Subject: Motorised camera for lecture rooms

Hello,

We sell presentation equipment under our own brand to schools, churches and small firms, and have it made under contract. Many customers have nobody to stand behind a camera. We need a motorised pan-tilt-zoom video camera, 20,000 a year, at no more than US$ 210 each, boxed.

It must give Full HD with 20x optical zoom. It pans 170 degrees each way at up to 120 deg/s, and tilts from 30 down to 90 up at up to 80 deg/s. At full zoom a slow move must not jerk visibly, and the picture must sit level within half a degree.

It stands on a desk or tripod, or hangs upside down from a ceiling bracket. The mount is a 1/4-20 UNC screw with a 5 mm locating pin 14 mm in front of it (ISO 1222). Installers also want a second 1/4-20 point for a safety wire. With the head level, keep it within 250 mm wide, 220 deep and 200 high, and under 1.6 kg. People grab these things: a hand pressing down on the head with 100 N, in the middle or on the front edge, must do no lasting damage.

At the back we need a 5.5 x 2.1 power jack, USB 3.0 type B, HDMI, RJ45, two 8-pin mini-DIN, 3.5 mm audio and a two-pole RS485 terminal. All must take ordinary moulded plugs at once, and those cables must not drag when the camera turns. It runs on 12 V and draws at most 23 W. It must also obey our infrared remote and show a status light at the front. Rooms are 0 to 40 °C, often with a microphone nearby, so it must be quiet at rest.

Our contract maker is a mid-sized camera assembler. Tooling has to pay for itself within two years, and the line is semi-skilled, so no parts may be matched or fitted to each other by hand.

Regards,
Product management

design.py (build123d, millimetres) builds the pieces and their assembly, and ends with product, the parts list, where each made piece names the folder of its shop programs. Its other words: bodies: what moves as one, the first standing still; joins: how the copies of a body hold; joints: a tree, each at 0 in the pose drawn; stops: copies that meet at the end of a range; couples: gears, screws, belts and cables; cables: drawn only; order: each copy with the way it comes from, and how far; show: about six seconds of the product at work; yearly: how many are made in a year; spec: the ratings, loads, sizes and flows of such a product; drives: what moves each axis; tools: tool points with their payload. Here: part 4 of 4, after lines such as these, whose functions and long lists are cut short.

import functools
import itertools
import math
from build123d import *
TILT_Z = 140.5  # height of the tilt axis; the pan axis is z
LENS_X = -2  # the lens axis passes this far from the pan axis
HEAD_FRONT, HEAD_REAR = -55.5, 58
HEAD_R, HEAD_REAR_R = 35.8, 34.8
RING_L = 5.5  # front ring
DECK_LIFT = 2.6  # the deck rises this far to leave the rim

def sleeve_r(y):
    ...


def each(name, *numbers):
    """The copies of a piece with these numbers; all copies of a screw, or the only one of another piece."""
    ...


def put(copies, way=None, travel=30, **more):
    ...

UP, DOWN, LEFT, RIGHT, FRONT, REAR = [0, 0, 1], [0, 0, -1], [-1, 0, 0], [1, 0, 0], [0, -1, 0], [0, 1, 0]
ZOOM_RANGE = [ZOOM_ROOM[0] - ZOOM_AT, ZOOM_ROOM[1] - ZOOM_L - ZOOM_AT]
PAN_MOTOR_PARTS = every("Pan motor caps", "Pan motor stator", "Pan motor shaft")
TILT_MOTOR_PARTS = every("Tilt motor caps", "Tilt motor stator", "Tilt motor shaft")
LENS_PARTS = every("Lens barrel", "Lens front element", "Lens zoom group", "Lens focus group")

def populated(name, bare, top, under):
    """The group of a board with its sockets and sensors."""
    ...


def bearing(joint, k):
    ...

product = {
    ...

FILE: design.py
    # The leads go plug first through both shafts, then sideways into the guides and the clips as these are fitted. They are plugged into the main board while the floor is held under the posts.
    # Each belt is endless: it is looped over both pulleys while its motor stands slack in its slots, which is listed as wound
    "order": [
        put("Pan chassis"), put("Grommet", UP), put(bearing("Pan", 1), UP), put("Pan spacer", UP), put(bearing("Pan", 2), UP), put("Pan keeper", UP), put("Pan keeper screw", UP),
        populated("pan home", "Home board-1", UP, DOWN), put(["@pan home"], UP), put(each("Home screw", 1, 2), UP),
        populated("front board", "Front board-1", UP, DOWN),
        {"group": "cover", "steps": [put("Base cover"), put("Light pipe", DOWN), put(["@front board"], DOWN), put("Front board screw", DOWN)]},
        put(["@cover"], UP, 50), put("Cover screw", UP),
        {"group": "tilt motor", "steps": [put(TILT_MOTOR_PARTS), put("Tilt damper", LEFT), put("Tilt motor plate", LEFT), put("Tilt motor screw", LEFT)]},
        {"group": "tilt shaft", "steps": [put("Tilt shaft"), put(each("Dowel", 4, 5), RIGHT), put("Tilt pulley", RIGHT), put("Tilt pulley screw", RIGHT)]},
        {"group": "spindle", "steps": [put("Pan spindle"), put(["Dowel-1"], UP), put(each("Dowel", 2, 3), DOWN), put("Spindle bush", UP)]},
        {"group": "disc", "steps": [put("Turntable disc"), put(["Clinch nut-3"], UP), put("Stop screw", DOWN)]},
        populated("tilt home", "Home board-2", RIGHT, LEFT),
        {"group": "arm", "steps": [
            put("Arm frame"), put(bearing("Tilt", 1), RIGHT), put("Tilt spacer", RIGHT), put(bearing("Tilt", 2), RIGHT), put("Tilt keeper", RIGHT), put("Tilt keeper screw", RIGHT),
            put(["@tilt shaft"], LEFT), put("Tilt wave washer", RIGHT), put("Tilt circlip", RIGHT), put("Cable bush", LEFT), put("Tilt cable guide", RIGHT), put("Tilt guide screw", RIGHT),
            put(["Cable clip-3"], RIGHT), put(["Arm clip screw-2"], RIGHT), put(["@tilt home"], RIGHT), put(each("Home screw", 3, 4), RIGHT),
            put(["@tilt motor"], LEFT), put("Tilt belt", in_place="wound"), put("Tilt tension screw", LEFT),
            put(["@disc"], DOWN), put(["@spindle"], DOWN), put("Spindle screw", UP), put(["Cable clip-2"], UP), put(["Arm clip screw-1"], UP),
            put("Arm shell", UP, 125), put("Shell screw", DOWN),
            put("Deck cover", path=[[0, 0, DECK_LIFT], [-19, 0, 0], [0, 0, 125]]), put("Deck screw", DOWN)]},
        put(["@arm"], UP, 40), put("Pan wave washer", DOWN), put("Pan circlip", DOWN), put("Pan pulley", DOWN), put("Pan clamp ring", DOWN), put("Pan pulley screw", DOWN),
        {"group": "pan motor", "steps": [put(PAN_MOTOR_PARTS), put("Pan damper", UP), put("Pan motor plate", UP), put("Pan motor screw", UP), put("Pan pinion", UP), put("Pinion set screw", REAR)]},
        put(["@pan motor"], DOWN, 50), put("Pan belt", in_place="wound"), put("Pan tension screw", DOWN), put(each("Post", 1, 2, 3, 4), DOWN),
        put(each("Clip post", 1, 2), DOWN), put("Pan cable guide", DOWN), put("Pan guide screw", DOWN), put(["Cable clip-1"], DOWN), put("Base clip screw", DOWN),
        populated("main board", "Main board-1", UP, DOWN),
        {"group": "panel", "steps": [put("Connector panel"), put(each("Clinch nut", 1, 2), UP)]},
        {"group": "floor", "steps": [
            put("Bottom plate"), put(each("Tripod nut", 1, 2), UP), put(each("Standoff", 1, 2, 3, 4, 5), DOWN), put("Heat spreader", UP), put("Thermal pad", UP), put(["@main board"], UP), put("Board screw", UP),
            put(["@panel"], REAR), put("Panel screw", DOWN)]},
        put(["@floor"], DOWN, 40), put("Post screw", DOWN),
        {"group": "bowl", "steps": [put("Base bowl"), put("Infrared window", FRONT)]},
        put(["@bowl"], DOWN, 45), put("Bowl screw", DOWN, 45), put(each("Foot", 1, 2, 3, 4), DOWN),
        put("Side boss", LEFT), put("Head sleeve", LEFT, 40),
        populated("sensor board", "Sensor board-1", REAR, FRONT),
        {"group": "lens", "steps": [put(LENS_PARTS), put("Lens cradle", REAR, 50), put("Lens screw", REAR, 50), put(["@sensor board"], REAR), put("Sensor screw", REAR)]},
        put(["@lens"], REAR, 115), put("Cradle screw", REAR, 70), put("Sleeve screw", REAR, 70), put("Rear cap", REAR), put("Front ring", FRONT),
        {"group": "bezel", "steps": [put("Bezel"), put("Dust ring", REAR)]}, put(["@bezel"], FRONT),
    ],
    "show": [
        {"move": {"pan": -60, "tilt": -15}, "seconds": 1}, {"move": {"zoom": ZOOM_RANGE[1], "focus": 4}, "seconds": 1}, {"move": {"pan": 115, "tilt": 20, "zoom": 0, "focus": 0}, "seconds": 2},
        {"move": {"pan": 40, "tilt": 75}, "seconds": 1}, {"move": {"pan": 0, "tilt": 0}, "seconds": 1.2},
    ],
    "spec": {"size": [220, 190, 173], "grams": 1350, "volts": 12, "watts": 23, "mates": [[nut, "1/4-20"] for nut in each("Tripod nut", 1, 2)],
             "loads": [{"on": "Head sleeve-1", "newtons": 100, "way": DOWN, "at": [LENS_X, 0, TILT_Z + sleeve_r(0)]},
                       {"on": "Front ring-1", "newtons": 100, "way": DOWN, "at": [LENS_X, HEAD_FRONT + RING_L / 2, TILT_Z + HEAD_R]}]},
}
